We need a small folding quadcopter with two cameras for people who fly for fun at home, in a park or on holiday. They carry it in a jacket pocket or small bag, open it by hand and watch its picture on a phone. One camera looks ahead and can be turned down by hand before a flight. The other looks at the ground. Beginners will fly it into furniture, so it should sense obstacles in four directions, and worn or broken blades must be replaceable at home.

We make components on our own lines and assemble by hand with small screwdrivers. We want few different pieces, and no purchased unit that takes up most of the budget. The aircraft must work with our 2.4 GHz handset and send video by Wi-Fi. Rotor guards come separately in the kit and need a place to clip on. The battery comes out for charging, and a child must not be able to insert it upside down.

| Need | Target or limit |
|---|---|
| Volume | 200,000 a year |
| Folded size | at most 150 x 105 x 65 mm |
| Open size over turning rotors | at most 330 x 265 mm |
| Flying mass | 100 g |
| Battery voltage | 3.7 V nominal |
| Power in a hover | 16 W |
| Flight time | 0.12 h |
| Lift at 3.7 V | at least 1.25 times the weight |
| Front camera | level to straight down |
| Charging | 5 V micro-USB B lead, at most 0.5 A, within 2.5 h |
| Air temperature | 0 to 35 °C |
| Electrical toy safety | IEC 62115 |
| Factory cost without handset | at most US$15 |

The designer's answer:

## What a hover allows

At 100 g each of four rotors must carry 0.25 N. My piece-by-piece estimate comes to 112 g: 50 g for the body and camera head, 23 g for the battery, 32 g for four arms with drives and 7 g for four rotors. I therefore size for 112 × 9.81 / 4 = 275 mN a rotor.

The 16 W target at 3.7 V means 4.3 A. For 0.12 h that takes 0.52 Ah, or 80% of a 650 mAh cell. A pouch of 8 × 25 × 42 mm holds this and weighs 15.5 g. A larger cell would add to a mass that is already over target.

## Large slow rotors on small motors

Ideal hover power rises as the rotor gets smaller. At 275 mN a rotor of 106 mm diameter needs about 1.0 W, or 4 W for four. A 55 mm rotor driven directly by a small motor would need 1.9 times as much. At equal efficiency, and with 2 W for the boards unchanged, the draw would be about 29 W, and the flight would last little more than half as long.

Brushless motors would be more efficient, but each needs a three-phase controller. The US$15 limit leaves little room for four of those, so I use brushed coreless motors of 7 × 16 mm, each with one transistor, and gear them down.

A nine-tooth pinion drives a forty-tooth crown gear, 4.44 to 1. At 1.8 A the motor gives about 0.95 mN·m after its own friction, so the rotor gets 0.95 × 4.44 × 0.9 = 3.8 mN·m. That turns it at an estimated 8,500 rpm for 0.40 N of lift. A hover needs about 7,100 rpm, because lift follows speed squared: 0.40 × (7,100 / 8,500)² = 0.28 N.

The motor lies along the arm, so the pod stays shallow. The rotor shaft runs in two sintered bronze bushes of 2 mm bore. The crown gear sits above the pinion with its teeth down, so that lift and tooth force both press its hub against the lower bush. The tooth load is small: 4.9 mN·m at the current limit, over 6.1 mm, is 0.8 N.

## Folding the arms one above the other

The arms measure 73 mm from hinge to rotor, but the front and rear hinges are only 65 mm apart along the body. Folded arms must overlap. Side by side, each flank of the 36 mm waist would carry an arm's 10.7 mm and a pod's 21.9 mm over its screw ears: 36 + 2 × 32.6 = 101 mm. That leaves 4 mm of the 105 mm limit for all gaps, and one pair of hinges would stand far out from the body.

I stack them instead. The rear arms' tops are at 19.5 mm above the leg tips and the front arms' at 38 mm. The front arm's underside is at 28 mm over most of its length, which leaves 8.5 mm for the rear blades. The rear arms fold first, because a front leg can pass only a folded rear arm. Only the front arms have legs, so the aircraft stands about 3° nose up.

## Keeping an open arm open

Each arm turns on a 6 mm post of the lower shell, with a body screw up its middle. A friction hinge would loosen with wear, so two lobes on the arm's drum drop into a grooved finger that hangs from the upper shell. The finger is 1.3 mm thick and 9 mm long. A lobe pushes it out by at most 6.05 − 5.5 = 0.55 mm, a strain of 1.5 × 1.3 × 0.55 / 9² = 1.3%. Root fatigue, and creep under its 0.2 mm preload, have yet to be worked out.

The detent should hold about 45 mN·m, nine times the rotor's peak torque. A squeezed rubber ring takes up the end play. Walls of the lower shell stop the open arms.

The motor's leads run through the arm, round the outside of the hinge's sleeve and up in a bow to their plug, so folding bends them without pulling.

## Blades that give way

Each blade swings on a 3 mm post under the hub. Spin pulls it straight, and a knock swings it back. Blades are polypropylene, which bends before it breaks. Hubs and clamp plates are nylon. One screw from above frees the hub, and two more on its underside free both blades. Blades of both hands fit every hub, and with a wrong one the aircraft may flip at take-off. So each blade and its arm carry matching dimples on top, 0.3 mm deep: one for anticlockwise, two for clockwise. Their moulds form them without another piece. Each pod has a 5 mm slot for a clip-on guard.

## Two cameras and an obstacle module

The front camera hangs between two cheeks. Its knobs are also its trunnions, and a rubber ring squeezed from 1 to 0.8 mm under each knob supplies the friction. Ribs stop the head at level and at straight down. A motor for the tilt would cost money and mass, and the brief asks only for setting by hand.

The second camera sits in the belly under the video board. Six slots of 1.7 × 10 mm let cooling air in, and it leaves through the arm openings. The roof module has four infrared emitters and one receiver, which stands in a light-tight tube.

## Battery, current and boards

The pack slides in from the tail. Its lower edges are chamfered, and wedges in the bay refuse it upside down. A tongue in its floor is the latch. A charge board in the pack takes 5 V and gives the cell 0.4 A, so any 0.5 A port will do.

At 3.7 V full throttle takes 4 × 1.8 + 0.5 = 7.7 A. The flight board limits each motor to 2.3 A, under its plug's 2.5 A, so the most is 9.7 A. The cell's protection carries 10 A and cuts off between 11 and 16 A, above every flight load and within the cell's 25 C, which is 16.3 A. A fault can therefore draw up to 16 A without being cut off, 1.6 times what contacts rated at 10 A may carry. So the battery plug and socket are rated at 16 A, with blades of 0.8 × 3 mm. A shorted transistor, though, lets a jammed motor draw 3.7 V / 0.675 Ω = 5.5 A through its 2.5 A plug. Each motor needs a fuse, which isn't in the model yet.

The flight board lies on a deck over the battery, with sockets for motors, lamps, video and obstacle module.

## Moulded pieces and shared tools

At 200,000 a year injection moulding gives bosses, hinges and springs in one shot. Shells, arms, covers and battery case are ABS, with walls mostly of 1.0 to 1.2 mm. Draft is mostly 1° outside and 0.6° inside. Only the lamp lenses need clear polycarbonate. The gear carrier and pinion are nylon and the crown gear acetal.

The cost limit favours shared pieces. One camera half serves both sides, one cover serves both rear arms, and all four drives are alike. The four arms still differ, because front and rear fold by different angles, and the steps and lead grooves are handed. Motors, bushes, rings, connectors, camera modules and screws are bought. The rotor shaft is headed from stainless wire and ground.

## Assembly and repair

Drives are built first, pushed into the arms from below and closed with covers. The lower shell receives the front camera from below, and button, belly camera, video board, lamp board, grille, deck and flight board from above. The arms then drop over their posts, all leads are plugged in, and the upper shell goes on with six screws from below. Rotors and battery come last. There are 49 screws, and the blades and battery come off without opening the body. Beyond screwdrivers it takes presses, glue, solder and an ultrasonic welder, which the buyer has yet to agree to.

## Check against the brief

- **Volume:** not shown; mould cavities, cycle times and assembly hours have to be worked out.
- **Folded size:** met, about 130 × 92 × 55 of 150 × 105 × 65 mm.
- **Open size:** met, 295 × 237 of 330 × 265 mm over the rotor discs.
- **Mass:** missed, about 112 g by estimate against 100 g. Shells, arms and covers must lose 12 g through thinner walls; moulding and crash trials have to show how thin they can be.
- **Voltage:** met, one 3.7 V cell.
- **Hover power:** 4.3 × 3.7 = 15.9 W by estimate; to be tested, with almost no margin.
- **Flight time:** 0.52 / 4.3 = 0.12 h by estimate; to be tested.
- **Lift:** about 1.4 times the weight at 3.7 V; to be tested.
- **Camera tilt:** met, 90° between stops.
- **Charging:** lead and current met, 0.4 A of 0.5 A. 650 / 400 = 1.6 h plus the final taper; time to be tested.
- **Temperature:** to be tested. The video board and the cameras it feeds turn about 0.3 × 3.7 = 1.1 W into heat. Plain polypropylene turns brittle near 0 °C, so the blades need an impact grade.
- **Battery upside down:** met, the wedges stand 1.55 mm into its square edges and the bay leaves 0.15 mm of lift; a child's hard push is to be tested.
- **Blade change at home:** met, three screws a rotor.
- **IEC 62115, handset, Wi-Fi, guard fit and obstacle sensing:** to be tested. The upward-facing receiver's view to each side has to be worked out first.
- **Cost:** not shown; parts, moulding and labour have to be priced against US$15, and the dearest bought unit against half of it.

Some weak spots stay open. The hinges are plastic on plastic with 0.15 mm of play, and nothing seals the drives; wear and dust trials must settle whether they need bushes and seals. A user who overlooks the dimples can still fit a wrong blade until blades fit only hubs of their own hand, and those hubs only their own shafts.

The thinner walls aren't in the model that follows. They must be settled in trial moulds before the production moulds are cut.

design.py (build123d, millimetres) builds the pieces and their assembly, and ends with product, the parts list, where each made piece names the folder of its shop programs. Its other words: bodies: what moves as one, the first standing still; joins: how the copies of a body hold; joints: a tree, each at 0 in the pose drawn; stops: copies that meet at the end of a range; couples: gears, screws, belts and cables; followers: pushed along until they touch; cables: drawn only; order: each copy with the way it comes from, and how far; show: about six seconds of the product at work; limbs: a latch, tab or flap that bends as part of its piece; yearly: how many are made in a year; spec: the ratings, loads, sizes and flows of such a product; drives: what moves each axis; balances: it walks, flies, swims or balances. Part 1 of 3:

FILE: design.py
"""Folding dual-camera toy quadcopter. The nose points to -y, the left side is +x, the leg tips are at z = 0."""

import math
from functools import cache

from build123d import *


# Mouldings
WALL, THIN = 1.2, 1.0  # of the shells; of arms, cases and ribs
DRAFT, SLIGHT = 1.0, 0.6  # degrees, outside and inside
PLAY, LEAD_IN = 0.2, 0.4  # of moulded running fits

# Tapping screws: thread, pilot hole, clearance hole, boss
SMALL, SMALL_PILOT, SMALL_CLEAR, SMALL_BOSS = 1.4, 1.1, 1.6, 3.2
LARGE, LARGE_PILOT, LARGE_CLEAR, LARGE_BOSS = 1.7, 1.35, 1.9, 3.8

# Axes: where each rotor's axis meets the top of its arm, the arm's sweep, and its fold
FRONT_ROTOR, FRONT_SWEEP, FRONT_FOLD = (82, -65.5, 38), -35, 116.7
REAR_ROTOR, REAR_SWEEP, REAR_FOLD = (94.5, 65.5, 19.5), 19, -101.5
ARM = 73  # hinge to rotor
ROTOR_ANGLES = (52, -42, -45, 56)  # left front, right front, left rear, right rear
CLOCKWISE = (False, True, True, False)  # seen from above
STOWED = ((-116, -68, 114), (-64, 118, -68))  # front and rear: the hub's angle to its arm, and the swing of each blade

# Body skin. Outlines are corners (x, y, radius) of the left side
NOSE = [(0, -69.2, 50), (24.7, -63.8, 14), (28.9, -11.5, 3)]
NOSE_FOOT = [(0, -66, 50), (23.7, -61, 14), (28.3, -12, 3)]
NOSE_RAKE = (33.2, 34.3, 0.7)  # the bonnet's front edge: from z, to z, and how far it leans back
BONNET = [(0, -67.9, 50), (15.3, -64.6, 1.2), (16.9, -20, 0)]  # the shut line round the bonnet
ROOF = [(-72, 33.3), (-50, 38.3), (-28, 42.2), (-6, 44.1), (16, 44.3), (38, 43.8), (60, 42.6)]  # y, z of the middle line
ROOF_HALF, ROOF_CROWN = 21.5, 400
ROOF_LINE, ROOF_LINE_RUN, SCRIBE = 11.5, (-44, 49), (0.5, 0.2)  # the two fine grooves: x, from and to, width and depth
WING = [(-66, 16.4, 32.8, 25), (-54, 18.8, 40.3, 25.7), (-42, 20.1, 44.5, 26.8), (-30, 20.6, 46.5, 27.9), (-18, 20.4, 47.1, 28.8), (-6, 19.9, 46.4, 29.4)]  # y, x and z of the brow, x of the flank
CABIN = [(12, 18.5, 18.5, 56.6), (27.8, 18.3, 18.1, 56.2), (33, 18.2, 15.6, 55), (41.6, 17, 14.2, 53.4)]  # z, half width at the waist and at the tail, y of the tail
SHOULDER = (47, 10.6, 7.8, 47)  # the same, at the end of the bevel round the cabin's roof
LUG = [(15, 24, 0), (30.7, 35, 1.5), (30.7, 48.5, 1.5), (15, 55.6, 0)]
LUG_TOP, LUG_BEVEL = ((18, 40, 26.2), (0.26, -0.08, 1)), ((30.7, 35, 20.8), (0.7, -0.8, 0.85))  # a point and the normal of each face
TAIL = 56.4
BELLY = [(15.8, -37, 2), (18.1, -4, 40), (18.1, TAIL, 3)]
BELLY_Z, TRAY_Z, NOSE_SEAM, TAIL_SEAM = 6.5, 26.6, 33, 17
FLOOR, LEDGE = BELLY_Z + WALL, TRAY_Z + WALL
SEAM_RISE, SLOT_FRONT, SLOT_TOP, LUG_SILL = -45, -34.4, 34.7, 9.3  # the openings for the arms
WAIST_SEAM = [(16, LEDGE), (24, TAIL_SEAM), (90, TAIL_SEAM)]  # y, z
BONNET_SEAM = [(-100, NOSE_SEAM), (SEAM_RISE, NOSE_SEAM), (SLOT_FRONT, SLOT_TOP)]
UPPER_SEAM = [*BONNET_SEAM, (-11.2, SLOT_TOP), (-11, LEDGE), *WAIST_SEAM]
LOWER_SEAM = [*BONNET_SEAM, (SLOT_FRONT + 0.2, LEDGE), *WAIST_SEAM]
SHELL_TAB = (16.95, 16.2, 4)  # the tapered tabs that lead the upper shell home: x at the foot and at the tip, and height
VENT, VENT_X, VENT_Y, VENT_PITCH, VENTS = (1.4, 4), 9, 2, 7, 6  # slots in the belly
INLET, INLET_X, INLET_PITCH, INLETS = (1.7, 10), 9.6, 2.9, 3  # slots beside the belly camera, whose air cools the video board and leaves by the arms' openings

# Grille and headlamps
GRILLE_Z, GRILLE_END, GRILLE_PROUD, GRILLE_BACK = 28.8, -56.3, 0.25, 1.6
SLAT_GAP, SLAT_PITCH, SLAT_DEPTH, SLAT_END = 0.55, 1.15, 0.65, 24
GRILLE_BAR, GRILLE_BAR_LEAN, GRILLE_BAR_WIDE = 16, 28, 1.9
GRILLE_PEG, GRILLE_PEG_D = (9, -62.4), 1.6
LAMP, LAMP_TURN, LAMP_SIZE = (20.9, -55.2), -12, (2.6, 5.4)  # middle, angle and half axes of the oval
LAMP_SURROUND = (0.5, 0.25)  # width and depth of the recess round it
LENS_DEEP, LENS_TAB = 3.3, (-1.6, 0.8, 3, 7.2)  # the tab lies under the wing, in the lamp's frame
LAMP_SPOTS = [(20.4, -56.9, 38.3), (21.2, -53, 40.7)]
LAMP_BOARD, LAMP_BOARD_Z, LAMP_SCREW = [(21.6, -58.8, 1), (23.3, -55, 0), (23.3, -50.4, 1)], 31.2, (9, -54.6)

# Hinges
JOURNAL, JOURNAL_PLAY, JOURNAL_WELL, JOURNAL_HEAD = 6, 0.15, 4, 1.2
BULKHEAD, ROOT_WALL, ROOT_TAPER = 4.2, 1.6, -48  # the solid drum's face in the channel; the flanks thicken toward it from this x
NOSE_SCREW, BOSS_CORES = (19.5, -40.5), (7.8, 9.6, 5.5)  # the upper shell's bosses are cored up to its wall
CORD, SQUEEZED = 1, 0.8  # the O-rings of hinges and camera, free and fitted
THRUST_RIBS = (((110, 14), (270, 4.3), (0, 4.3)), ((90, 4.3), (270, 4.3), (0, 4.3)))  # front and rear: direction and reach of the ribs that press on a hinge's ring
ROOF_RIB = (-7.5, 39.5)  # y and lower edge of the rib across the cabin
# The detent: a lobe on the arm's drum drops into the groove of a finger that hangs from the roof. The finger is drawn free, and sits bent by its preload.
# Out of the groove it is bent 0.5, with 9 N and 1.3% of strain; it holds 0.045 N m, nine times the rotor's peak torque
FINGER, FINGER_R, FINGER_LONG, GROOVE_RAMP, PRELOAD = (1.3, 9), 5.5, 9, 40, 0.2  # section, the face's distance from the hinge, free length
LOBE_R, LOBE_D, LOBE_Z = 6.05, 1.6, (-6.8, -6.1)
SLEEVE, LEAD_GAP, LEAD_WAY = 8.1, 68, (2, -4.4, -7.3)  # the sleeve round the bore; half angle of the leads' opening in the heel; x, y and top of their way out of the channel
REAR_STOP = (1.2, 3.1, 5.7)  # along the open arm: where the block begins, and its face

# Arms, drawn with the rotor's axis through the origin, the top at z = 0 and the hinge toward -x
ARM_HALF, ARM_RIM, ARM_DEEP, DISH = 5.25, -9, 10, 0.8
FRONT_RAMP, REAR_RAMP = (-26, -12), (-55, -52)  # where the cover deepens by the dish
FRONT_DROP, FRONT_STEP = 3.5, (-55.5, -49.5)  # the root's top, and x of the step on the -y and +y side
REAR_DROP, REAR_STEP = 2.7, (-51.2, -60)
COOLING_D, COOLING_X, COOLING_Y, COOLING_PITCH, COOLING_COUNT = 2.2, -14.3, 2.25, 3.9, 6
POD, POD_BORE, POD_EAR, POD_EAR_Z = 17.1, 15.2, 9.1, -4.5
POD_BLEND, POD_RAMP = (-7.6, 9, 2.1), (-12, 0.7)  # where the flanks turn out to the pod: x, radius and flare; where the top rises to it, and how high
GUARD_SLOT = (5, 4.6)  # width and depth
ARM_SCREW, ARM_SCREW_L, ARM_WELL = -45, 5, 1.3
LEG_AT, LEG_TOP, LEG_TIP, LEG_HOLLOW = 1.6, (10.4, 6.6), (6.4, 4), 26

# Rotor drive, in the arm's frame
MOTOR_D, MOTOR_L, MOTOR_SHAFT, MOTOR_OUT = 7, 16, 1.0, 3.5
MOTOR_X, MOTOR_Z, SLEEVE_END = -7.6, -5, -18
CRUSH_RIB, CRUSH, CRUSH_ANGLES = 0.8, 0.1, (35, 145, 215, 325)  # ribs grip the motor and the bushes: diameter, bite, and where the motor's stand
MODULE, PRESSURE_ANGLE, PINION_TEETH, CROWN_TEETH, SHIFT, BACKLASH = 0.3, 20, 9, 40, 0.35, 0.1
PINION_TIP, PINION_ROOT, PINION_WIDE, PINION_NOSE, PINION_GAP = 1.7, 1.05, 1.8, 3.5, 0.6
# The crown gear lies above the pinion, so that lift and tooth force both hold its hub against the lower bush, as drawn: contact ratio 1.2. At rest it sinks deeper into mesh
CROWN_FACE, CROWN_TIP, CROWN_ROOT, CROWN_BACK, CROWN_HUB, CROWN_FOOT = (5.7, 6.5), -3.8, -3.15, -2.25, 3.4, -7
BUSH_BORE, BUSH_D, BUSH_L, BUSH_FLANGE, BUSH_T = 2, 3.5, 2, 4.5, 0.5
BOSS_Z, END_FLOAT, OIL_FILM = (-2.6, 1.2), 0.1, 0.02  # the shaft's shoulder sets the float
SHAFT_D, SHAFT_END, SHAFT_HEX, SHAFT_TOP = 1.97, 1.5, 3, 5.7
SHAFT_THREAD, SHAFT_PITCH, SHAFT_TAPPED, SHAFT_DRILL = 1.6, 0.35, 2.7, (1.25, 3.3)
SHAFT_NECK, SHAFT_STEP = BOSS_Z[1] + BUSH_T + END_FLOAT, BOSS_Z[0] - BUSH_T - OIL_FILM
RATIO = CROWN_TEETH / PINION_TEETH
# The gear carrier's top, which is the pod's bright ring
CARRIER_D, CARRIER_WALL, RING_TOP, RING_BEVEL, DISH_Z, COLLAR = 15, 0.75, 1.9, 0.9, 0.9, (7.2, 1.5)
RING_STEP, RING_SLOTS = (5.2, 1.3), 4.45  # radius and height of the step inside the ring; radius of its six slots

HUB = [(9.1, -2.6, 2.6), (9.1, 2.6, 2.6), (0, 4.2, 12), (-9.1, 2.6, 2.6), (-9.1, -2.6, 2.6), (0, -4.2, 12)]
HUB_TOP, HUB_PLATE, HUB_BOSS, HUB_FOOT, HUB_SEAT, HUB_WELL = 8, 6.5, 5.6, 2, 6.6, 3.4
CLAMP_Z, PIVOT, PIVOT_D, BLADE_EYE, BLADE_SWING = (3.6, 4.6), 6.2, 3, 5.7, (-130, 127)
BLADE = [(1.9, 1.9, -1.9, 0, 5.55, 1.5), (5, 2, -2.1, 2, 5.55, 1.45), (9.5, 3.6, -4.4, 18, 5.7, 1.25), (15, 5, -7.4, 23, 5.8, 1.1), (23, 5.1, -7.6, 20, 5.85, 1),
         (32, 4.5, -6.3, 17, 5.85, 0.95), (40, 3.7, -4.8, 15, 5.85, 0.9), (44.5, 2.8, -3.7, 14, 5.85, 0.85), (46.8, 1.2, -2.4, 14, 5.85, 0.8)]  # x, leading and trailing edge, pitch, z, thickness
HAND_DIMPLE, ARM_MARK, BLADE_MARK = (2, 0.3, 3.2), -41, 10.5  # the dimples that tell a rotor's hand: width, depth and pitch; x of the first on arm and blade

# Obstacle module, drawn about the middle of its underside
SENSOR_AT, SENSOR_SIZE, SENSOR_TOP, SENSOR_DOME = (0, -1.7, 44.45), (25.6, 35.8), 8.5, 100
SENSOR_EYE, SENSOR_EYE_Z, SENSOR_WINDOW, SENSOR_BLEND = 3.9, 3.95, 5, 0.6
RIDGE_X, RIDGE = 8.4, [(-17.8, 3.9, 10.5), (-10, 3.5, 10.4), (-2, 2.8, 9.9), (6, 1.9, 8.9), (13, 1, 7)]  # y, half width, top
RIDGE_FOOT, RIDGE_LEAN, RIDGE_PANEL = (-16.9, 6.6), 42, (0.7, 0.25)  # the raked front, and its raised panel's margin and height
SENSOR_POST, SENSOR_PORT, SENSOR_PORT_Y = (6.8, 10), (8, 4), 6
SENSOR_BOARD = (22.6, 31)
EMITTER_L = 5.2
# The receiver, a TSOP331xx in the Minimold case, lies on its back with its leads bent down. It sees only through the window
RECEIVER, RECEIVER_BACK, RECEIVER_LENS, RECEIVER_LEADS = (5.4, -4.1, 2.25, 2.8), 2.5, (4.4, 2.1), -4.85  # width, ends and thickness; its back over the board; its lens; y of its leads
BAFFLE = (3.3, -5.7, 3)  # the light-tight tube round it: half width and ends

# Camera head, drawn about its tilt axis
CAMERA_AT, CAMERA_TILT = (0, -51.5, 16), 90
CASE_HALF, CASE_R, CASE_FACE, DISC_D, DISC_X = 8.5, 5.6, -5, 8.8, 10.2
BEZEL, BEZEL_R, BEZEL_DEEP, BEZEL_RIM = (15, 10.6), 3, 1.4, (1.5, 0.8)  # the rim's width at the back and at the front
WINDOW_T, LENS_RING = 1.15, 7
WINDOW_GATE, GATE_NOTCH = 4.5, 1.6  # the gate's mark on the window's back, and the width of the notch in the head that clears it
CHEEK_X, CHEEK_R = (11, 13.4), 4.8
COLLAR_D, COLLAR_X, STEM_END = 5, CHEEK_X[0] - 0.05, 8.2  # the head's collar, which backs the cheek, and the floor of its blind socket
KNOB_D, KNOB_X, KNOB_FLUTES, TRUNNION = 6.4, (CHEEK_X[1] + SQUEEZED, 16.6), 10, 3
IMAGER, IMAGER_DEEP, BARREL, BARREL_L = 8, 4, 5.8, 2.3
CRADLE_Y, CRADLE_SCREWS, FLEX_SLOT = (-57.5, -40), [(6.5, -42.8), (-6.5, -42.8), (0, -60.6)], (7, -47, -43)
BELLY_CAMERA = (0, -29)

# Battery, deck, boards and button
PACK_HALF, PACK_Y, PACK_Z = 14, (-7, 62), (7.75, 19.6)
PACK_KEY, KEY_FROM = 1.8, 48  # the chamfer round the pack's underside is its lead-in and its key; the bay's wedges, from this y, refuse it upside down
GRIP, GRIP_Y, GRIP_HALF = (0.7, 0.5), (58.2, 59.7, 61.2), 9  # the ribs by which it is drawn: section, places, half length
CELL, CELL_Y, CELL_PADS = (25, 42, 8), 21, (6, 14, 35)  # it is taped to a pad and to the thick end of the floor
# The latch lets go with 4.7 N on its tab, and meets its stop 0.3 later, at 1.2% of strain
LATCH_HALF, LATCH_T, LATCH_ROOT, LATCH_LIFT = 7, 1.4, 42.2, 2
LATCH_Y, LATCH_BARB, BARB_HALF = 53.8, 0.75, 4
CONTACT_Z, CONTACT_PITCH, CONTACT_BLOCK, CONTACT_FLANGE = 15.4, 4, (8, 4.6), (10, 1)
CHARGE_BOARD, CHARGE_Z, CHARGE_SCREW, CHARGE_LAMP = (12.8, 44, 57.5), 15.2, (10.3, 55.2), (4, 55.4)
USB_SHELL, USB_MOUTH, USB_Y = (7.4, 5, 2.45), 13.5, 48.7  # micro-USB B: width, depth and height; where its mouth stands
DECK_Z, DECK_HALF, DECK_SCREWS, DECK_RIBS = 19.7, 15, [(11.5, -9.6), (16.4, 50.4)], (-3, 10)
BOARD_T, SMALL_BOARD_T = 1.0, 0.8
FLIGHT_BOARD, FLIGHT_Z, FLIGHT_SCREWS = (14.5, -23, 28), 24.5, [(11.5, -3), (11.5, 24.5)]
VIDEO_BOARD, VIDEO_Z, VIDEO_SCREW = (13.5, -35, -14), 13.5, (11, -20.5)
PLUG_PITCH, SOCKET_HIGH = 1.25, 4.2
SOCKETS = {"left front": (11.5, -18.5, 90, 2), "right front": (-11.5, -18.5, 90, 2), "left rear": (11.5, 17.5, 90, 2), "right rear": (-11.5, 17.5, 90, 2),
           "lamps": (-11.5, -10, 90, 2), "video": (11.5, -10, 90, 3), "obstacle": (0, 25, 0, 4)}  # x, y, angle, poles
BUTTON_AT, BUTTON_D, BUTTON_STEM, BUTTON_SEAT, BUTTON_PROUD, BUTTON_GAP = (0, -18), 6, 2.4, FLOOR + 0.3, 0.9, 0.35
SWITCH_W, SWITCH_BODY, SWITCH_HIGH, SWITCH_TRAVEL = 6, 3.5, 4.3, 0.25
BOARD_POST = 2.2  # width of the strut from the roof onto the flight board, behind the switch


def slope(degrees):
    return math.tan(math.radians(degrees))


def polar(r, degrees, about=(0, 0)):
    return about[0] + r * math.cos(math.radians(degrees)), about[1] + r * math.sin(math.radians(degrees))


FRONT_HINGE, REAR_HINGE = polar(-ARM, FRONT_SWEEP, FRONT_ROTOR), polar(-ARM, REAR_SWEEP, REAR_ROTOR)
FRONT_HELD, REAR_HELD = FRONT_ROTOR[2] - FRONT_DROP + SQUEEZED, REAR_ROTOR[2] - REAR_DROP + SQUEEZED
# Each hinge of the left side: place, sweep, fold, the top of its arm, and the level that holds its ring down
HINGES = [(FRONT_HINGE, FRONT_SWEEP, FRONT_FOLD, FRONT_ROTOR[2], FRONT_HELD), (REAR_HINGE, REAR_SWEEP, REAR_FOLD, REAR_ROTOR[2], REAR_HELD)]
BODY_SCREWS, JOURNAL_FEET = [(NOSE_SCREW, SLOT_TOP), (FRONT_HINGE, FRONT_HELD), (REAR_HINGE, REAR_HELD)], [TRAY_Z, TRAY_Z, BELLY_Z]
ARM_FOOT, POD_FOOT = ARM_HALF - ARM_RIM * slope(SLIGHT), POD - 2 * ARM_RIM * slope(SLIGHT)  # at the rim: the arm's half width, the pod's diameter
POD_EARS = [(0, POD_EAR), (0, -POD_EAR)]
PINION_BASE = MODULE * PINION_TEETH / 2 * math.cos(math.radians(PRESSURE_ANGLE))
PACK_RIM, PACK_END, CELL_Z = PACK_Z[1] - THIN, PACK_Y[1] - WALL, PACK_Z[0] + LATCH_T
BAY_HALF, BOARD_TOP, CHARGE_TOP = PACK_HALF + 0.25, FLIGHT_Z + BOARD_T, CHARGE_Z + SMALL_BOARD_T
SOCKET_FOOT, SOCKET_FLANGE_Y = CONTACT_Z - 2.3, PACK_Y[0] + THIN + 0.6
PLUG_FOOT, PLUG_HELD, CONTACT_Y = CONTACT_Z - 2, CONTACT_Z + 4, PACK_Y[0] - 0.3 - CONTACT_BLOCK[1] / 2
SENSOR_SEAT = SENSOR_AT[2] - 2.2  # under the roof, for the module's screws
SENSOR_POSTS = [(x * SENSOR_POST[0], y * SENSOR_POST[1]) for y in (1, -1) for x in (1, -1)]
SENSOR_DECK = WALL + SMALL_BOARD_T  # the top of the obstacle board
SENSOR_SCREWS = [SENSOR_POSTS[2], SENSOR_POSTS[1]]  # two of the posts, on a diagonal
EMITTERS = [(polar(SENSOR_SIZE[k % 2] / 2 - THIN - 0.15 - EMITTER_L, 90 * k), 90 * k) for k in range(4)]


# ---------------------------------------------------------------- outlines and drafted features

def rect(x0, x1, y0, y1, r=0):
    return [(x0, y0, r), (x1, y0, r), (x1, y1, r), (x0, y1, r)]


def centred(wide, long, r=0, at=(0, 0)):
    return rect(at[0] - wide / 2, at[0] + wide / 2, at[1] - long / 2, at[1] + long / 2, r)


def both_sides(half):
    """The corners of the left side, followed by their mirror images."""
    return half + [(-x, y, r) for x, y, r in half[::-1] if x]


def twins(*places):
    """Places of the left side with their mirror images."""
    return [(side * x, y) for x, y in places for side in (1, -1)]


def pair(*shapes):
    """Features of the left side with their mirror images."""
    return [*shapes, *(s.mirror(Plane.YZ) for s in shapes)]


def outline(corners, inset=0.0):
    """A closed outline through anticlockwise corners (x, y, radius), moved inward by inset."""
    points, runs = [Vector(*c[:2]) for c in corners], []
    for k, corner in enumerate(corners):
        into, out = (points[k] - points[k - 1]).normalized(), (points[(k + 1) % len(points)] - points[k]).normalized()
        turn = math.atan2(into.cross(out).Z, into.dot(out))
        inward = Vector(-into.Y - out.Y, into.X + out.X).normalized()
        tip = points[k] + inward * (inset / math.cos(turn / 2))
        r = max(corner[2] - inset * math.copysign(1, turn), 0.1) if corner[2:] and corner[2] else 0
        reach = r * abs(math.tan(turn / 2))
        runs.append((tip - into * reach, tip + inward * math.copysign(r / math.cos(turn / 2) - r, turn), tip + out * reach))
    edges = []
    for run, following in zip(runs, runs[1:] + runs[:1]):
        if (run[0] - run[2]).length > 1e-6:
            edges.append(Edge.make_three_point_arc(*run))
        if (run[2] - following[0]).length > 1e-6:
            edges.append(Edge.make_line(run[2], following[0]))
    return Wire(edges)


def tower(corners, *levels, on=Plane.XY):
    """One outline at several levels (z, inset), joined by straight walls."""
    return Solid.make_loft([on * Pos(0, 0, z) * outline(corners, inset) for z, inset in levels], ruled=True)


def prism(corners, z0, z1, draft=0.0, inset=0.0, on=Plane.XY):
    """An outline at z0, drawn out to z1 and narrowing by the draft."""
    if draft:
        return tower(corners, (z0, inset), (z1, inset + abs(z1 - z0) * slope(draft)), on=on)
    return Solid.extrude(Face(on * Pos(0, 0, z0) * outline(corners, inset)), on.z_dir * (z1 - z0))


def pin(at, d, z0, z1, draft=0.0, on=Plane.XY):
    """A round boss or hole, d across at z0 and narrowing toward z1 by the draft."""
    base = Plane(on.from_local_coords((*at[:2], z0)), x_dir=on.x_dir, z_dir=on.z_dir * math.copysign(1, z1 - z0))
    long = abs(z1 - z0)
    return Solid.make_cone(d / 2, d / 2 - long * slope(draft), long, base) if draft else Solid.make_cylinder(d / 2, long, base)


def boss(at, d, tip, root):
    """A drafted boss that is d across at its tip."""
    return pin(at, d + 2 * abs(root - tip) * slope(SLIGHT), root, tip, SLIGHT)


def rib(corners, tip, root, on=Plane.XY):
    """A drafted rib that has this outline at its tip."""
    return prism(corners, tip, root, -SLIGHT, on=on)


def pilot(at, d, mouth, floor):
    """A hole for a tapping screw, with its lead-in."""
    way = math.copysign(1, floor - mouth)
    return pin(at, d, mouth, floor) + pin(at, d + 0.3, mouth, mouth + way * 0.25, 40)


def turned(profile):
    """A round piece from its half section (r, z)."""
    with BuildPart() as part:
        with BuildSketch(Plane.XZ):
            Polygon(*profile, align=None)
        revolve(axis=Axis.Z)
    return part.part


def facing(at, degrees):
    """A level plane at that place, with its x turned by the angle."""
    return Plane((*at[:2], 0), x_dir=(*polar(1, degrees), 0), z_dir=(0, 0, 1))


def under(seam):
    """All that lies below a seam (y, z)."""
    return prism([(seam[0][0], -30), (seam[-1][0], -30), *seam[::-1]], -70, 70, on=Plane.YZ)


def marked(piece, clockwise, x):
    """An arm or blade with the dimples of its rotor's hand in its top: one for anticlockwise, two for clockwise."""
    wide, deep, pitch = HAND_DIMPLE
    with BuildPart() as dimples:
        add([pin((x + k * pitch, 0), wide, -THIN / 2, 9, -DRAFT) for k in range(2 if clockwise else 1)])
        add(Pos(0, 0, -deep) * piece, mode=Mode.SUBTRACT)  # their floors follow the skin
    with BuildPart() as part:
        add(piece)
        add(dimples.part, mode=Mode.SUBTRACT)
    return part.part


# ---------------------------------------------------------------- body

@cache
def roof(depth):
    """All that lies under the bonnet and the cabin's roof, depth below their skin."""
    drop, sections = ROOF_HALF**2 / (2 * ROOF_CROWN), []
    for y, z in ROOF:
        left, top, right = (-ROOF_HALF, y, z - depth - drop), (0, y, z - depth), (ROOF_HALF, y, z - depth - drop)
        foot = [right, (ROOF_HALF, y, 0), (-ROOF_HALF, y, 0), left]
        sections.append(Wire([Edge.make_three_point_arc(left, top, right), *(Edge.make_line(a, b) for a, b in zip(foot, foot[1:]))]))
    return Solid.make_loft(sections)


@cache
def wing(depth):
    """The raised wing that carries the left headlamp."""
    sections = []
    for y, brow, top, flank in WING:
        corners = [(brow - 7, top - 16), (flank + 1.2, top - 16), (flank - 1, top - 0.9, 5), (brow, top + 0.15, 2.5), (brow - 7, top - 9.5)]
        sections.append(Plane.XZ.offset(-y) * outline(corners, depth * (1 + y * y / 20000)))
    return Solid.make_loft(sections)


def lug_cap(depth):
    """The upper jaw of the left rear hinge, with its sloping top and the bevel along its front."""
    with BuildPart() as lug:
        add(prism(LUG, 12, 34, DRAFT, depth - 0.1))
        for point, normal in (LUG_TOP, LUG_BEVEL):
            split(bisect_by=Plane(point, z_dir=normal).offset(-depth), keep=Keep.BOTTOM)
    return lug.part


@cache
def upper_skin(depth):
    """Bonnet, wings, cabin and lugs as one solid, depth inside their skin."""
    with BuildPart() as top:
        add(roof(depth))
        add(pair(wing(depth)))
    with BuildPart() as skin:
        rows = [*CABIN[:-1], *((z - depth / 2, *sizes) for z, *sizes in (CABIN[-1], SHOULDER))]
        add(Solid.make_loft([Pos(0, 0, z) * outline(both_sides([(waist, -16, 0), (rear, tail, 3)]), depth) for z, waist, rear, tail in rows], ruled=True))
        low, high, back = NOSE_RAKE
        raked = [(x, y + back, r) for x, y, r in NOSE[:-1]] + NOSE[-1:]
        levels = [(30, NOSE), (low, NOSE), (high, raked), (50, raked)]
        add(Solid.make_loft([Pos(0, 0, z) * outline(both_sides(half), depth - 0.05 + (z - 30) * slope(DRAFT)) for z, half in levels], ruled=True))
        add(top.part, mode=Mode.INTERSECT)
        add(pair(lug_cap(depth)))
    return skin.part


@cache
def lower_skin(depth):
    """Belly, nose tray and lugs as one solid, depth inside their skin."""
    floor, nose = BELLY_Z + depth, both_sides(NOSE)
    with BuildPart() as skin:
        add(tower(both_sides(BELLY), (floor, 1.4 + 0.4 * depth), (BELLY_Z + 1.4 + 0.4 * depth, depth), (31, depth - 0.35)))
        tray = [(TRAY_Z + depth, both_sides(NOSE_FOOT), 0.8 * depth), (TRAY_Z + 1.5 + 0.8 * depth, nose, depth + 0.08), (40, nose, depth - 0.12)]
        add(Solid.make_loft([Pos(0, 0, z) * outline(corners, inset) for z, corners, inset in tray], ruled=True))
        add(pair(tower(LUG, (floor, depth + 0.2), (20, depth - 0.05))))
    return skin.part


def lamp_oval(grow=0.0):
    """The left headlamp's oval, drawn up through the wing."""
    with BuildPart() as oval:
        with BuildSketch(facing(LAMP, LAMP_TURN).offset(NOSE_SEAM - 2)):
            Ellipse(LAMP_SIZE[0] + grow, LAMP_SIZE[1] + grow)
        extrude(amount=16)
    return oval.part


def bay_mouth(z0, z1, reach):
    """The battery's way in through the tail, from its floor or lintel at z0 toward the seam."""
    return prism(rect(-BAY_HALF, BAY_HALF, TAIL - 4.4, TAIL + reach), z0, z1, -DRAFT)


def bay_keys(y1):
    """The wedges in the corners of the bay's floor."""
    foot = PACK_HALF - PACK_KEY + 0.25
    return pair(prism([(foot - 0.3, FLOOR - 0.3), (BAY_HALF + 0.5, FLOOR - 0.3), (BAY_HALF + 0.5, FLOOR + BAY_HALF + 0.5 - foot)], -KEY_FROM, -y1, on=Plane.XZ))


def lower_mouth(reach=4):
    return bay_mouth(FLOOR, 30, reach) - bay_keys(TAIL + reach + 1)


def upper_mouth(reach=4):
    """Its lintel is chamfered."""
    lead_in = prism([(TAIL - LEAD_IN, DECK_Z), (TAIL + reach, DECK_Z), (TAIL + reach, DECK_Z + 2 * LEAD_IN), (TAIL + LEAD_IN, DECK_Z + 2 * LEAD_IN)], -BAY_HALF, BAY_HALF, on=Plane.YZ)
    return bay_mouth(DECK_Z, TAIL_SEAM - 1, reach) + lead_in


def finger_plane(hinge, sweep, fold):
    """The middle of a hinge's detent finger; x points away from the hinge."""
    way = sweep + 180 + fold / 2
    return facing(polar(FINGER_R + FINGER[0] / 2, way, hinge), way)


def finger_section():
    """A flat strip with a V groove, whose flanks the lobe touches."""
    a, b = FINGER[0] / 2, FINGER[1] / 2
    deep = LOBE_R - LOBE_D / 2 - FINGER_R + LOBE_D / 2 / math.cos(math.radians(GROOVE_RAMP)) - PRELOAD
    mouth = deep / slope(GROOVE_RAMP)
    return [(-a, -b, 0.4), (a, -b, 0.4), (a, b, 0.4), (-a, b, 0.4), (-a, mouth), (deep - a, 0, LOBE_D / 2 - 0.1), (-a, -mouth)]


def sensor_place(x, y):
    return SENSOR_AT[0] + x, SENSOR_AT[1] + y


def sensor_port(grow):
    return centred(SENSOR_PORT[0] + 2 * grow, SENSOR_PORT[1] + 2 * grow, 1 + grow, (0, SENSOR_PORT_Y))


def upper_fittings():
    """Bosses, thrust ribs and detent fingers under the left half of the roof."""
    fittings = [boss(NOSE_SCREW, LARGE_BOSS, SLOT_TOP, 50)]
    for (hinge, sweep, fold, arm_top, held), ribs in zip(HINGES, THRUST_RIBS):
        fittings.append(boss(hinge, LARGE_BOSS, held, 50))
        fittings += [rib(rect(0, reach, -WALL / 2, WALL / 2), held, 50, on=facing(hinge, way)) for way, reach in ribs]
        on, tip = finger_plane(hinge, sweep, fold), arm_top + LOBE_Z[0] + 0.05
        face, root = -FINGER[0] / 2, tip + FINGER_LONG
        lead_in = on * prism([(face - 1, tip - 0.1), (face + LEAD_IN + 0.1, tip - 0.1), (face - 1, tip + LEAD_IN + 1)], -FINGER[1], FINGER[1], on=Plane.XZ)
        fittings.append(rib(finger_section(), tip, root + 0.5, on=on) - lead_in)
        fittings.append(rib(centred(FINGER[0] + 0.6, FINGER[1] + 0.6, 0.6), root, 50, on=on))
        fittings.append(rib(rect(face - FINGER_R, 0, -THIN / 2, THIN / 2), root, 50, on=on))  # ties the finger's root to the boss
    return fittings


@cache
def make_upper_shell():
    screws = [sensor_place(*at) for at in SENSOR_SCREWS]
    with BuildPart() as room:
        add(upper_skin(WALL))
        add(pair(*upper_fittings()), mode=Mode.SUBTRACT)
        add(rib(centred(50, WALL, 0, (0, ROOF_RIB[0])), ROOF_RIB[1], 50), mode=Mode.SUBTRACT)
        add([pin(at, 4.4, SENSOR_SEAT, 50, -DRAFT) for at in screws], mode=Mode.SUBTRACT)
    with BuildPart() as grooves:
        add(prism(both_sides(BONNET), 30, 50))
        add([prism(both_sides(BONNET), 29, 51, 0, SCRIBE[0]), prism(centred(50, 2, 0, (0, BONNET[-1][1])), 29, 51)], mode=Mode.SUBTRACT)
        add(pair(prism(rect(ROOF_LINE - SCRIBE[0], ROOF_LINE, *ROOF_LINE_RUN), 30, 50)))
        add(roof(SCRIBE[1]), mode=Mode.SUBTRACT)
    with BuildPart() as below:
        add(under(UPPER_SEAM))
        add(upper_mouth())
        for hinge, sweep, fold, arm_top, _ in HINGES:  # the fingers reach below the seam
            add(pair(prism(centred(FINGER[0] + 1, FINGER[1] + 1), arm_top + ARM_RIM, 40, on=finger_plane(hinge, sweep, fold))), mode=Mode.SUBTRACT)
    with BuildPart() as shell:
        add(upper_skin(0))
        add(room.part, mode=Mode.SUBTRACT)
        add(below.part, mode=Mode.SUBTRACT)
        add(rib(centred(BOARD_POST, THIN, 0.3, BUTTON_AT), BOARD_TOP + 0.05, 50) & roof(WALL / 2))  # the strut that backs the flight board
        add(grooves.part, mode=Mode.SUBTRACT)
        add(pair(lamp_oval()), mode=Mode.SUBTRACT)
        add(pair(lamp_oval(LAMP_SURROUND[0]) - wing(LAMP_SURROUND[1])), mode=Mode.SUBTRACT)
        # Pads and port under the obstacle module
        add([pin(sensor_place(*at), 3.8, SENSOR_AT[2], SENSOR_AT[2] - 1.2, -DRAFT) for at in SENSOR_POSTS])
        add([pin(at, SMALL_CLEAR, 40, 50) for at in screws], mode=Mode.SUBTRACT)
        add(Pos(*sensor_place(0, 0)) * prism(sensor_port(WALL + 0.1), 41, 46), mode=Mode.SUBTRACT)
        add([pilot(at, LARGE_PILOT, z, z + deep) for (place, z), deep in zip(BODY_SCREWS, BOSS_CORES) for at in twins(place)], mode=Mode.SUBTRACT)
    return shell.part


def grille_notch():
    return prism(rect(-35, 35, -80, GRILLE_END), GRILLE_Z, 40, -SLIGHT)


def lug_slot():
    """The opening in which the left rear arm swings."""
    back = facing(REAR_HINGE, REAR_SWEEP).from_local_coords((40, ARM_FOOT + 0.5))
    return prism([(19.9, 23), (back.X, 23), (back.X, back.Y), polar(ARM_FOOT + 0.5, REAR_SWEEP + 90, REAR_HINGE), (19.9, 36)], LUG_SILL, 30, -SLIGHT)


def arm_stop(hinge, way, side, run, thick, floor, top, brace=None):
    """A wall that the arm's flank meets on that side; brace is the place and reach of a rib behind it."""
    face, on = ARM_FOOT + 0.02, facing(hinge, way)
    stop = prism(rect(*run, *sorted((side * face, side * (face + thick)))), floor, top, SLIGHT, on=on)
    if brace:
        stop += prism(rect(brace[0] - WALL / 2, brace[0] + WALL / 2, *sorted((side * (face + 0.5), side * brace[1]))), floor, floor + 4.5, SLIGHT, on=on)
    return stop & lower_skin(0.15)


def rear_stop():
    """The block that takes an open rear arm. A web ties it to the hinge's seat, and its tongue bears inside the upper shell's lug."""
    on, face, (back, start, end) = facing(REAR_HINGE, REAR_SWEEP), ARM_FOOT + 0.02, REAR_STOP
    block = prism([(start, face), (end, face), (end, 12), (back, 12), (back, LOBE_R + PLAY)], FLOOR - 0.2, TAIL_SEAM + 2, SLIGHT, on=on)
    room = (lower_skin(0.15) & under([(0, TAIL_SEAM - 0.1), (90, TAIL_SEAM - 0.1)])) + tower(LUG, (TAIL_SEAM - 1, WALL + 0.05), (TAIL_SEAM + 1.2, WALL + 0.1), (TAIL_SEAM + 2, WALL + 0.5))
    return (block & room) + (prism(rect(back, 8, 2, face + 0.6), FLOOR - 0.2, LUG_SILL, SLIGHT, on=on) & lower_skin(0.15))


def journal(at, seat, top):
    r = JOURNAL / 2 - (top - LEAD_IN - seat) * slope(SLIGHT)
    return Pos(*at) * turned([(0, seat), (JOURNAL / 2, seat), (r, top - LEAD_IN), (r - LEAD_IN, top), (0, top)])


def nose_post():
    """Its cup leads the upper shell's boss in."""
    r, cup = JOURNAL / 2, LARGE_BOSS / 2 + 0.07
    return Pos(*NOSE_SCREW) * turned([(0, TRAY_Z + 0.5), (r, TRAY_Z + 0.5), (r - 0.1, SLOT_TOP + 1.2), (cup + LEAD_IN, SLOT_TOP + 1.2), (cup, SLOT_TOP + 0.4), (cup, SLOT_TOP), (0, SLOT_TOP)])


def contact_slot(y, foot, top):
    """The slot for a battery contact's flange."""
    return prism(centred(CONTACT_FLANGE[0] + 0.1, CONTACT_FLANGE[1] + 0.1, 0, (0, y)), foot, top, -SLIGHT)


def plug_holder():
    """A pocket that takes the push and the pull on the battery plug, so that its solder joints bear neither."""
    (wide, long), half, front = CONTACT_BLOCK, CONTACT_FLANGE[0] / 2 + THIN + 0.1, CONTACT_Y - CONTACT_BLOCK[1] / 2
    with BuildPart() as holder:
        add(rib(rect(-half, half, front - THIN - 0.1, CONTACT_Y + 1.7, 0.5), PLUG_HELD, FLOOR - 0.3))
        add(prism(rect(-wide / 2, wide / 2, front, front + long + 1), FLOOR, PLUG_HELD, -SLIGHT), mode=Mode.SUBTRACT)
        add(contact_slot(CONTACT_Y, PLUG_FOOT - 0.2, PLUG_HELD), mode=Mode.SUBTRACT)
        for corners in (rect(-wide / 2, wide / 2, front, front + long + 1), centred(*CONTACT_FLANGE, 0, (0, CONTACT_Y))):
            add(tower(corners, (PLUG_HELD - 2 * LEAD_IN, 0), (PLUG_HELD, -LEAD_IN - 0.1)), mode=Mode.SUBTRACT)
    return holder.part


@cache
def make_lower_shell():
    with BuildPart() as shell:
        add(lower_skin(0))
        add(lower_skin(WALL), mode=Mode.SUBTRACT)
        add(under(LOWER_SEAM), mode=Mode.INTERSECT)
        add([grille_notch(), lower_mouth(), *pair(lug_slot())], mode=Mode.SUBTRACT)
        # Hinge journals, their seats and stops, and the nose's screw wells
        add(pair(nose_post(), *(journal(hinge, top - ARM_DEEP, held) for hinge, _, _, top, held in HINGES)))
        add(pair(pin(FRONT_HINGE, 9, LEDGE - 0.5, FRONT_ROTOR[2] - ARM_DEEP)))
        add(pair(pin(REAR_HINGE, 8.4, FLOOR - 0.5, REAR_ROTOR[2] - ARM_DEEP, DRAFT)))
        add(pair(arm_stop(FRONT_HINGE, FRONT_SWEEP, -1, (6.4, 10.4), 1.6, LEDGE - 0.2, NOSE_SEAM, (7.5, 13)),
                 rear_stop(),
                 arm_stop(REAR_HINGE, REAR_SWEEP + REAR_FOLD, -1, (6, 13), 1.6, FLOOR - 0.2, TAIL_SEAM - 0.1, (9, 11.4))))
        for (at, top), foot in zip(BODY_SCREWS, JOURNAL_FEET):
            add(pair(pin(at, JOURNAL_WELL, foot - 0.1, top - JOURNAL_HEAD, SLIGHT), pin(at, LARGE_CLEAR, foot, top)), mode=Mode.SUBTRACT)
        # Battery bay: guide rails and keys, the plug's pocket, ribs that carry the deck and locate the upper shell, front stops, latch window
        add(pair(rib(rect(BAY_HALF + 0.05, BAY_HALF + WALL, PACK_Y[0], TAIL - 3.4), FLOOR + 2.5, FLOOR - 0.3)))
        add([*bay_keys(TAIL - 0.9), plug_holder()])
        face, narrow, tip = SHELL_TAB
        for y in DECK_RIBS:
            shelf, post = (rib(rect(x, 17.6, y - WALL / 2, y + WALL / 2), top, BELLY_Z) for x, top in ((BAY_HALF + 0.15, DECK_Z), (DECK_HALF + 0.2, LEDGE)))
            back, side = DECK_HALF + 0.2, Plane.XZ.offset(-y)
            tab = prism([(back, LEDGE), (face, LEDGE), (narrow, LEDGE + tip), (back + tip * slope(SLIGHT), LEDGE + tip)], -WALL, WALL, on=side)
            add(pair((shelf + post) & lower_skin(WALL / 2), tab & prism(centred(40, WALL, 0, (0, y)), LEDGE, LEDGE + tip, SLIGHT)))
        add(pair(rib(rect(FLIGHT_BOARD[0] - 0.65, 17.6, BUTTON_AT[1] - WALL / 2, BUTTON_AT[1] + WALL / 2), FLIGHT_Z, BELLY_Z) & lower_skin(WALL / 2)))  # under the flight board's front plugs
        add(pair(rib(centred(THIN, 2.4, 0, (DECK_SCREWS[0][0], PACK_Y[0] - 1.33)), DECK_Z, FLOOR - 0.3)))
        add(prism(rect(-BARB_HALF - 0.5, BARB_HALF + 0.5, LATCH_Y - 3.6, LATCH_Y + 0.2), BELLY_Z - 1, FLOOR + 1), mode=Mode.SUBTRACT)
        with BuildSketch(Plane.XY.offset(BELLY_Z)):
            with Locations((0, VENT_Y + VENT_PITCH * (VENTS - 1) / 2)):
                with GridLocations(2 * VENT_X, VENT_PITCH, 2, VENTS):
                    SlotOverall(VENT[1], VENT[0], rotation=90)
            with Locations(*twins((INLET_X, BELLY_CAMERA[1]))):
                with GridLocations(INLET_PITCH, 0, INLETS, 1):
                    SlotOverall(INLET[1], INLET[0], rotation=90)
        extrude(amount=WALL, mode=Mode.SUBTRACT)
        # Screw bosses for deck, video board, lamp board and cradle
        for at, top, foot, deep in ((DECK_SCREWS[0], DECK_Z, FLOOR, 4), (DECK_SCREWS[1], DECK_Z, FLOOR, 4), (VIDEO_SCREW, VIDEO_Z, FLOOR, 4), (LAMP_SCREW, LAMP_BOARD_Z, LEDGE, 3.7)):
            add(pair(boss(at, SMALL_BOSS, top, foot - 0.3)))
            add(pair(pilot(at, SMALL_PILOT, top, top - deep)), mode=Mode.SUBTRACT)
        add([boss(at, SMALL_BOSS, TRAY_Z + 4.6, LEDGE - 0.3) for at in CRADLE_SCREWS])
        add([pilot(at, SMALL_PILOT, TRAY_Z, TRAY_Z + 3.6) for at in CRADLE_SCREWS], mode=Mode.SUBTRACT)
        add(prism(rect(-FLEX_SLOT[0] / 2, FLEX_SLOT[0] / 2, *FLEX_SLOT[1:], 1), TRAY_Z - 1, LEDGE + 1), mode=Mode.SUBTRACT)
        # Pegs for the grille, pocket and ring of the belly camera, collar of the button
        add(pair(pin(GRILLE_PEG, 3, LEDGE - 0.5, GRILLE_Z + 0.05), pin(GRILLE_PEG, GRILLE_PEG_D - 0.1, GRILLE_Z, GRILLE_Z + 2.2, 2)))
        add(prism(centred(IMAGER + 2.2, IMAGER + 2.2, 1, BELLY_CAMERA), FLOOR - 0.3, FLOOR + 2.4))
        add(prism(centred(IMAGER + 0.1, IMAGER + 0.1, 0, BELLY_CAMERA), FLOOR, FLOOR + 3), mode=Mode.SUBTRACT)
        add(pin(BELLY_CAMERA, 10, BELLY_Z, BELLY_Z - 1.4, 30))
        add(pin(BUTTON_AT, BUTTON_D + 2.3, FLOOR - 0.3, BUTTON_SEAT))
        add([pin(BELLY_CAMERA, BARREL + 0.2, 0, FLOOR + 1), pin(BUTTON_AT, BUTTON_D + PLAY, 0, FLOOR + 2)], mode=Mode.SUBTRACT)
    return shell.part


def nose_band(z0, z1, outer, inner):
    """A strip round the nose between two insets."""
    return prism(both_sides(NOSE), z0, z1, 0, outer) - prism(both_sides(NOSE), z0 - 1, z1 + 1, 0, inner)


def make_grille():
    z0, z1 = GRILLE_Z + 0.05, NOSE_SEAM - 0.05
    middle, lean = (z0 + z1) / 2, 3 * slope(GRILLE_BAR_LEAN)
    with BuildPart() as gaps:
        for k in (-1, 0, 1):
            add(nose_band(middle + k * SLAT_PITCH - SLAT_GAP / 2, middle + k * SLAT_PITCH + SLAT_GAP / 2, -1, SLAT_DEPTH - GRILLE_PROUD))
        add(prism(rect(-SLAT_END, SLAT_END, -80, GRILLE_END), 20, 40), mode=Mode.INTERSECT)
        a, b = GRILLE_BAR - GRILLE_BAR_WIDE / 2, GRILLE_BAR + GRILLE_BAR_WIDE / 2
        add(pair(prism([(a + lean, middle - 3), (b + lean, middle - 3), (b - lean, middle + 3), (a - lean, middle + 3)], 50, 80, on=Plane.XZ)), mode=Mode.SUBTRACT)
    with BuildPart() as grille:
        add(prism(both_sides(NOSE), z0, z1, 0, -GRILLE_PROUD))
        add(prism(both_sides(NOSE), z0 - 1, z1 + 1, -DRAFT, GRILLE_BACK + 0.05), mode=Mode.SUBTRACT)
        add(prism(rect(-35, 35, -80, GRILLE_END - 0.05), z0 - 0.1, z1 + 0.1, DRAFT), mode=Mode.INTERSECT)
        add(gaps.part, mode=Mode.SUBTRACT)
        # Tabs over the lower shell's pegs
        add(pair(prism([(GRILLE_PEG[0] - 1.9, -66.7), (GRILLE_PEG[0] + 1.9, -65.9), (GRILLE_PEG[0] + 1.9, GRILLE_PEG[1] + 1.9, 1.5), (GRILLE_PEG[0] - 1.9, GRILLE_PEG[1] + 1.9, 1.5)], z0, z0 + WALL)))
        add(pair(pin(GRILLE_PEG, GRILLE_PEG_D, z0, z1)), mode=Mode.SUBTRACT)
    return grille.part


@cache
def make_left_lens():
    with BuildPart() as lens:
        add(wing(-0.1) & lamp_oval(-0.04))
        add(wing(WALL + 0.04) & prism(rect(*LENS_TAB, 0.8), 30, 50, on=facing(LAMP, LAMP_TURN)))
        add(Pos(0, 0, -LENS_DEEP) * wing(0), mode=Mode.SUBTRACT)
        # A dome over each LED, and a light pipe down to it
        for x, y, z in LAMP_SPOTS:
            add(boss((x, y), 2.2, LAMP_BOARD_Z + SMALL_BOARD_T + 1.3, z - 0.8))
            add(Pos(x, y, z - 1.15) * Rot(30, 0, 0) * Rot(0, 0, 90) * Solid.make_sphere(2, angle1=15))
    return lens.part


def make_right_lens():
    return mirror(make_left_lens(), Plane.YZ)


def make_deck():
    """The battery bay's roof, which carries the flight board."""
    (front_x, front_y), (rear_x, rear_y) = DECK_SCREWS
    half = [(3.5, PACK_Y[0] + 4.2, 1), (3.5, PACK_Y[0], 0.5), (front_x - 2.3, PACK_Y[0], 0.5), (front_x - 2.3, front_y - 2.3, 1.5), (DECK_HALF, front_y - 2.3, 1.5), (DECK_HALF, 26, 2), (PACK_HALF - 0.6, 29, 2),
            (PACK_HALF - 0.6, rear_y - 4.5, 1), (rear_x + 2.1, rear_y - 2, 1.5), (rear_x + 2.1, rear_y + 2.1, 1.8)]
    with BuildPart() as deck:
        add(prism(both_sides(half), 0, THIN))
        add(pair(*(boss(at, SMALL_BOSS + 0.2, FLIGHT_Z - DECK_Z, THIN) for at in FLIGHT_SCREWS)))
        add(pair(*(pilot(at, SMALL_PILOT, FLIGHT_Z - DECK_Z, THIN) for at in FLIGHT_SCREWS)), mode=Mode.SUBTRACT)
        add(pair(rib(rect(11, 11 + WALL, 29, rear_y + 1), THIN + 1.8, THIN)))
        with Locations(*twins(*DECK_SCREWS)):
            Hole(SMALL_CLEAR / 2)
        with Locations((0, 24.5)):
            with GridLocations(11, 8.6, 2, 6):
                Hole(2.4)
    return deck.part


def make_button():
    """The power button in the belly."""
    seat, low, top = BUTTON_SEAT, BELLY_Z - BUTTON_PROUD, FLIGHT_Z - SWITCH_HIGH - BUTTON_GAP
    with BuildPart() as button:
        add(turned([(0, low), (BUTTON_D / 2 - 0.5, low), (BUTTON_D / 2 - 0.03, low + 0.5), (BUTTON_D / 2, seat), (BUTTON_D / 2 + 1, seat), (BUTTON_D / 2 + 1, seat + THIN), (0, seat + THIN)]))
        add(boss((0, 0), BUTTON_STEM - 0.2, top, seat + THIN))
    return button.part


# ---------------------------------------------------------------- obstacle module

def ridge(depth, front):
    """The left one of the two humps, depth inside its skin; its raked front is moved out by front."""
    sections = []
    for y, half, top in RIDGE:
        a, b, high = RIDGE_X - half - 0.9 + depth, RIDGE_X + half + 0.9 - depth, top - depth
        if b - a > 1.5:
            arch = Edge.make_bezier((a, y, 5), (RIDGE_X - (b - a) / 5, y, 5 + (high - 5) * 4 / 3), (RIDGE_X + (b - a) / 5, y, 5 + (high - 5) * 4 / 3), (b, y, 5))
            sections.append(Wire([arch, Edge.make_line((b, y, 5), (a, y, 5))]))
    with BuildPart() as hump:
        add(Solid.make_loft(sections))
        split(bisect_by=Plane((0, *RIDGE_FOOT), z_dir=(0, -1, slope(RIDGE_LEAN))).offset(front), keep=Keep.BOTTOM)
    return hump.part


@cache
def sensor_skin(depth):
    plan = centred(*SENSOR_SIZE, 1.4)
    with BuildPart() as humps:
        add(pair(ridge(depth, -depth)))
        if not depth:
            add(pair(ridge(*RIDGE_PANEL)))
        add(prism(plan, -depth, 14, DRAFT, depth or SENSOR_BLEND), mode=Mode.INTERSECT)
    with BuildPart() as skin:
        add(prism(plan, -depth, 14, DRAFT, depth))
        with Locations(Location((0, 0, SENSOR_TOP - SENSOR_DOME), (90, 0, -90))):
            Sphere(SENSOR_DOME - depth, mode=Mode.INTERSECT)
        if not depth:
            fillet(skin.faces().filter_by(GeomType.SPHERE).edges(), SENSOR_BLEND)
        add(humps.part)
    return skin.part


def sensor_eyes(reach):
    """The four openings of the emitters, each with its countersink."""
    eyes = []
    for k in range(4):
        wall, on = SENSOR_SIZE[k % 2] / 2, Plane((0, 0, SENSOR_EYE_Z), x_dir=(0, 0, 1), z_dir=(*polar(1, 90 * k), 0))
        bore, mouth = SENSOR_EYE / 2 - 0.4, SENSOR_EYE / 2
        eyes.append(on * turned([(0, wall - THIN - 0.25), (bore, wall - THIN - 0.25), (bore, wall - 0.55), (mouth, wall - 0.15), (mouth, wall + reach), (0, wall + reach)]))
    return eyes

def make_sensor_cover():
    with BuildPart() as room:
        add(sensor_skin(THIN))
        add([boss(at, SMALL_BOSS, SENSOR_DECK, SENSOR_TOP + 3) for at in SENSOR_POSTS], mode=Mode.SUBTRACT)
        # The tube that shuts the emitters' light out; it stands on the board's ground copper
        tube = rect(-BAFFLE[0], *BAFFLE, 0.6)
        add(prism(tube, SENSOR_DECK, SENSOR_TOP, -SLIGHT, -THIN) - prism(tube, SENSOR_DECK, SENSOR_TOP, SLIGHT), mode=Mode.SUBTRACT)
    with BuildPart() as cover:
        add(sensor_skin(0))
        add(room.part, mode=Mode.SUBTRACT)
        add([pilot(at, SMALL_PILOT, SENSOR_DECK, SENSOR_DECK + 4.6) for at in SENSOR_POSTS], mode=Mode.SUBTRACT)
        add(sensor_eyes(1), mode=Mode.SUBTRACT)
        add(pin((0, 0), SENSOR_WINDOW, SENSOR_TOP - 2, SENSOR_TOP + 1), mode=Mode.SUBTRACT)
    return cover.part


def make_sensor_base():
    """The module's floor, with the spigot that goes into the roof."""
    with BuildPart() as base:
        add(prism(centred(*SENSOR_SIZE, 1.4), 0, WALL, 0, THIN + 0.08))
        add(prism(sensor_port(WALL), 0, -1.6, DRAFT))
        add(prism(sensor_port(-0.05), -2, 2), mode=Mode.SUBTRACT)
        add([pin(at, SMALL_CLEAR, 0, WALL) for at in SENSOR_SCREWS], mode=Mode.SUBTRACT)
        for at, way, long in [*((polar(-LEAD_BEND, way, at), way, 5) for at, way in EMITTERS), (RECEIVER_PINS[1], 90, 7.4)]:  # room for the solder joints
            add(prism(centred(1.8, long, 0.8), -2, WALL, on=facing(at, way)), mode=Mode.SUBTRACT)
    return base.part


# ---------------------------------------------------------------- camera

def case_profile(depth=0.0):
    """The camera's case from the side (y, z)."""
    r = CASE_R - depth
    return [(CASE_FACE + depth, -r, 0.6), (r, -r, r), (r, r, r), (CASE_FACE + depth, r, 0.6)]


def trunnion(d, x0, x1, flat):
    """A round stem or socket along x, with a flat toward the front."""
    return pin((0, 0), d, x0, x1, on=Plane.YZ) - prism(rect(-d, -flat, -d, d), min(x0, x1) - 1, max(x0, x1) + 1, on=Plane.YZ)


def flex_gap():
    """The opening in the camera's back, in which the flat cable stays still as the head tilts."""
    return prism([(0, 0), polar(12, -55), (14, 0), polar(12, 55)], -1, FLEX_SLOT[0] / 2 - 0.2, on=Plane.YZ)


def lens_notch():
    """The opening in the camera's face for the lens's barrel and, beside it, the mark of the window's gate."""
    half, end = GATE_NOTCH / 2, WINDOW_GATE + GATE_NOTCH / 2
    tip = half - end * slope(DRAFT)
    return pin((0, 0), BARREL + 0.06, 2, 30, on=Plane.XZ) + prism([(0, -half), (end, -tip, 0.5), (end, tip, 0.5), (0, half)], 2, 30, on=Plane.XZ)


def make_camera_half():
    """Left and right are the same piece."""
    with BuildPart() as half:
        add(tower(case_profile(), (0, 0), (CASE_HALF - 1, 0.1), (CASE_HALF, 0.9), on=Plane.YZ))
        add(tower(case_profile(WALL), (0, 0), (CASE_HALF - WALL - 0.1, 0.1), on=Plane.YZ), mode=Mode.SUBTRACT)
        add(tower(centred(DISC_D, DISC_D, DISC_D / 2), (CASE_HALF - 0.5, 0.35), (DISC_X - 0.4, 0.38), (DISC_X, 0.8), on=Plane.YZ))
        add(prism(rect(3, CASE_R - 0.1, -0.6, 0.6), CASE_HALF - 1, DISC_X - 0.4, on=Plane.YZ))  # the lug that stops the tilt
        add(tower(centred(COLLAR_D, COLLAR_D, COLLAR_D / 2), (DISC_X, 0), (COLLAR_X - LEAD_IN, 0.01), (COLLAR_X, LEAD_IN), on=Plane.YZ))
        add(trunnion(TRUNNION + 0.05, STEM_END, COLLAR_X, 1.05), mode=Mode.SUBTRACT)
        add([lens_notch(), flex_gap()], mode=Mode.SUBTRACT)
    return half.part


def make_camera_bezel():
    with BuildPart() as bezel:
        add(tower(centred(*BEZEL, BEZEL_R), (0, 0), (BEZEL_DEEP - 0.25, 0.02), (BEZEL_DEEP, 0.25)))
        add(tower(centred(*BEZEL, BEZEL_R), (0, BEZEL_RIM[0]), (WINDOW_T, BEZEL_RIM[1]), (BEZEL_DEEP, BEZEL_RIM[1] - 0.02)), mode=Mode.SUBTRACT)
    return bezel.part


def make_camera_window():
    with BuildPart() as window:
        add(tower(centred(*BEZEL, BEZEL_R), (0, BEZEL_RIM[0] + 0.1), (WINDOW_T, BEZEL_RIM[1] + 0.1)))
        add(pin((0, 0), LENS_RING + 0.5, WINDOW_T, BEZEL_DEEP, 45))
        Hole(BARREL / 2 + 0.03)
    return window.part


def make_camera_knob():
    """Its stem is the camera's trunnion, and carries the friction ring that its head squeezes against the cheek; x runs along the tilt axis."""
    with BuildPart() as knob:
        add(tower(centred(KNOB_D, KNOB_D, KNOB_D / 2), (KNOB_X[0], 0), (KNOB_X[1] - 0.5, 0.03), (KNOB_X[1], 0.5), on=Plane.YZ))
        add([pin(polar(KNOB_D / 2 + 0.3, 360 * (k + 0.5) / KNOB_FLUTES), 1, KNOB_X[0], KNOB_X[1], on=Plane.YZ) for k in range(KNOB_FLUTES)], mode=Mode.SUBTRACT)
        add(pin((0, 0), TRUNNION + 0.06, KNOB_X[0], COLLAR_X, SLIGHT / 2, on=Plane.YZ))
        add(trunnion(TRUNNION, COLLAR_X, STEM_END, 1.02))
        chamfer(knob.faces().sort_by(Axis.X)[0].edges(), 0.3)
    return knob.part


def make_camera_cradle():
    """Drawn about the tilt axis."""
    top, (_, y, _) = TRAY_Z - CAMERA_AT[2], CAMERA_AT
    under_plate, screws = top - WALL, [(a, b - y) for a, b in CRADLE_SCREWS]
    with BuildPart() as cheek:
        add(prism(rect(*CHEEK_X, -CHEEK_R - 0.1, CHEEK_R + 0.1), 0, top, -SLIGHT, 0) + prism(rect(*CHEEK_X, -CHEEK_R - 0.1, CHEEK_R + 0.1), 0, -6, SLIGHT))
        add(prism([(-CHEEK_R - 0.15, top), (-CHEEK_R, -CHEEK_R, CHEEK_R - 0.1), (CHEEK_R, -CHEEK_R, CHEEK_R - 0.1), (CHEEK_R + 0.15, top)], 0, 20, on=Plane.YZ), mode=Mode.INTERSECT)
    with BuildPart() as cradle:
        plate = [(2.4, screws[2][1] - 2.2, 2), (7, CRADLE_Y[0] - y, 2), (CHEEK_X[1] + 0.9, CRADLE_Y[0] - y, 1.5), (CHEEK_X[1] + 0.9, CRADLE_Y[1] - y, 1.5)]
        add(prism(both_sides(plate), top, under_plate, 2))
        add(pair(cheek.part))
        # Stops for level and straight down
        add(rib(rect(-6, 6, CASE_FACE + 0.7, CASE_FACE + 0.7 + THIN), CASE_R + 0.01, under_plate + 0.2))
        add(pair(rib(rect(CASE_HALF + 0.2, CHEEK_X[0] + 0.5, -0.62 - THIN, -0.62), DISC_D / 2 + 0.1, under_plate + 0.2)))
        add(pin((0, 0), TRUNNION + PLAY, -20, 20, on=Plane.YZ), mode=Mode.SUBTRACT)
        add([pin(at, SMALL_CLEAR, under_plate, top) for at in screws], mode=Mode.SUBTRACT)
        add(prism(rect(-FLEX_SLOT[0] / 2, FLEX_SLOT[0] / 2, FLEX_SLOT[1] - y, FLEX_SLOT[2] - y, 1), under_plate, top), mode=Mode.SUBTRACT)
    return cradle.part


# ---------------------------------------------------------------- battery

def contact_notch():
    return prism(centred(CONTACT_BLOCK[0] + 0.1, 4, 0, (0, PACK_Y[0])), SOCKET_FOOT, PACK_Z[1], -SLIGHT)


def usb_notch():
    return prism(centred(3, USB_SHELL[0] + PLAY, 0, (PACK_HALF, USB_Y)), CHARGE_TOP - 0.05, PACK_Z[1], -SLIGHT)


def tray_end():
    """Behind the tray, where the lid's cap closes it."""
    return prism(rect(-40, 40, PACK_END, 90), 5, 30, -SLIGHT)


def pack_plan(end, r=0):
    return [(-PACK_HALF, PACK_Y[0], 2), (PACK_HALF, PACK_Y[0], 2), (PACK_HALF, end, r), (-PACK_HALF, end, r)]


def tray_skin(depth):
    """The tray, open toward the tail, depth inside its skin."""
    floor, key, lean = PACK_Z[0] + depth, PACK_KEY - 0.6 * depth, (PACK_RIM - PACK_Z[0] - PACK_KEY) * slope(SLIGHT)
    return tower(pack_plan(90), (floor, depth + key + lean), (floor + key, depth + lean), (PACK_RIM, depth))
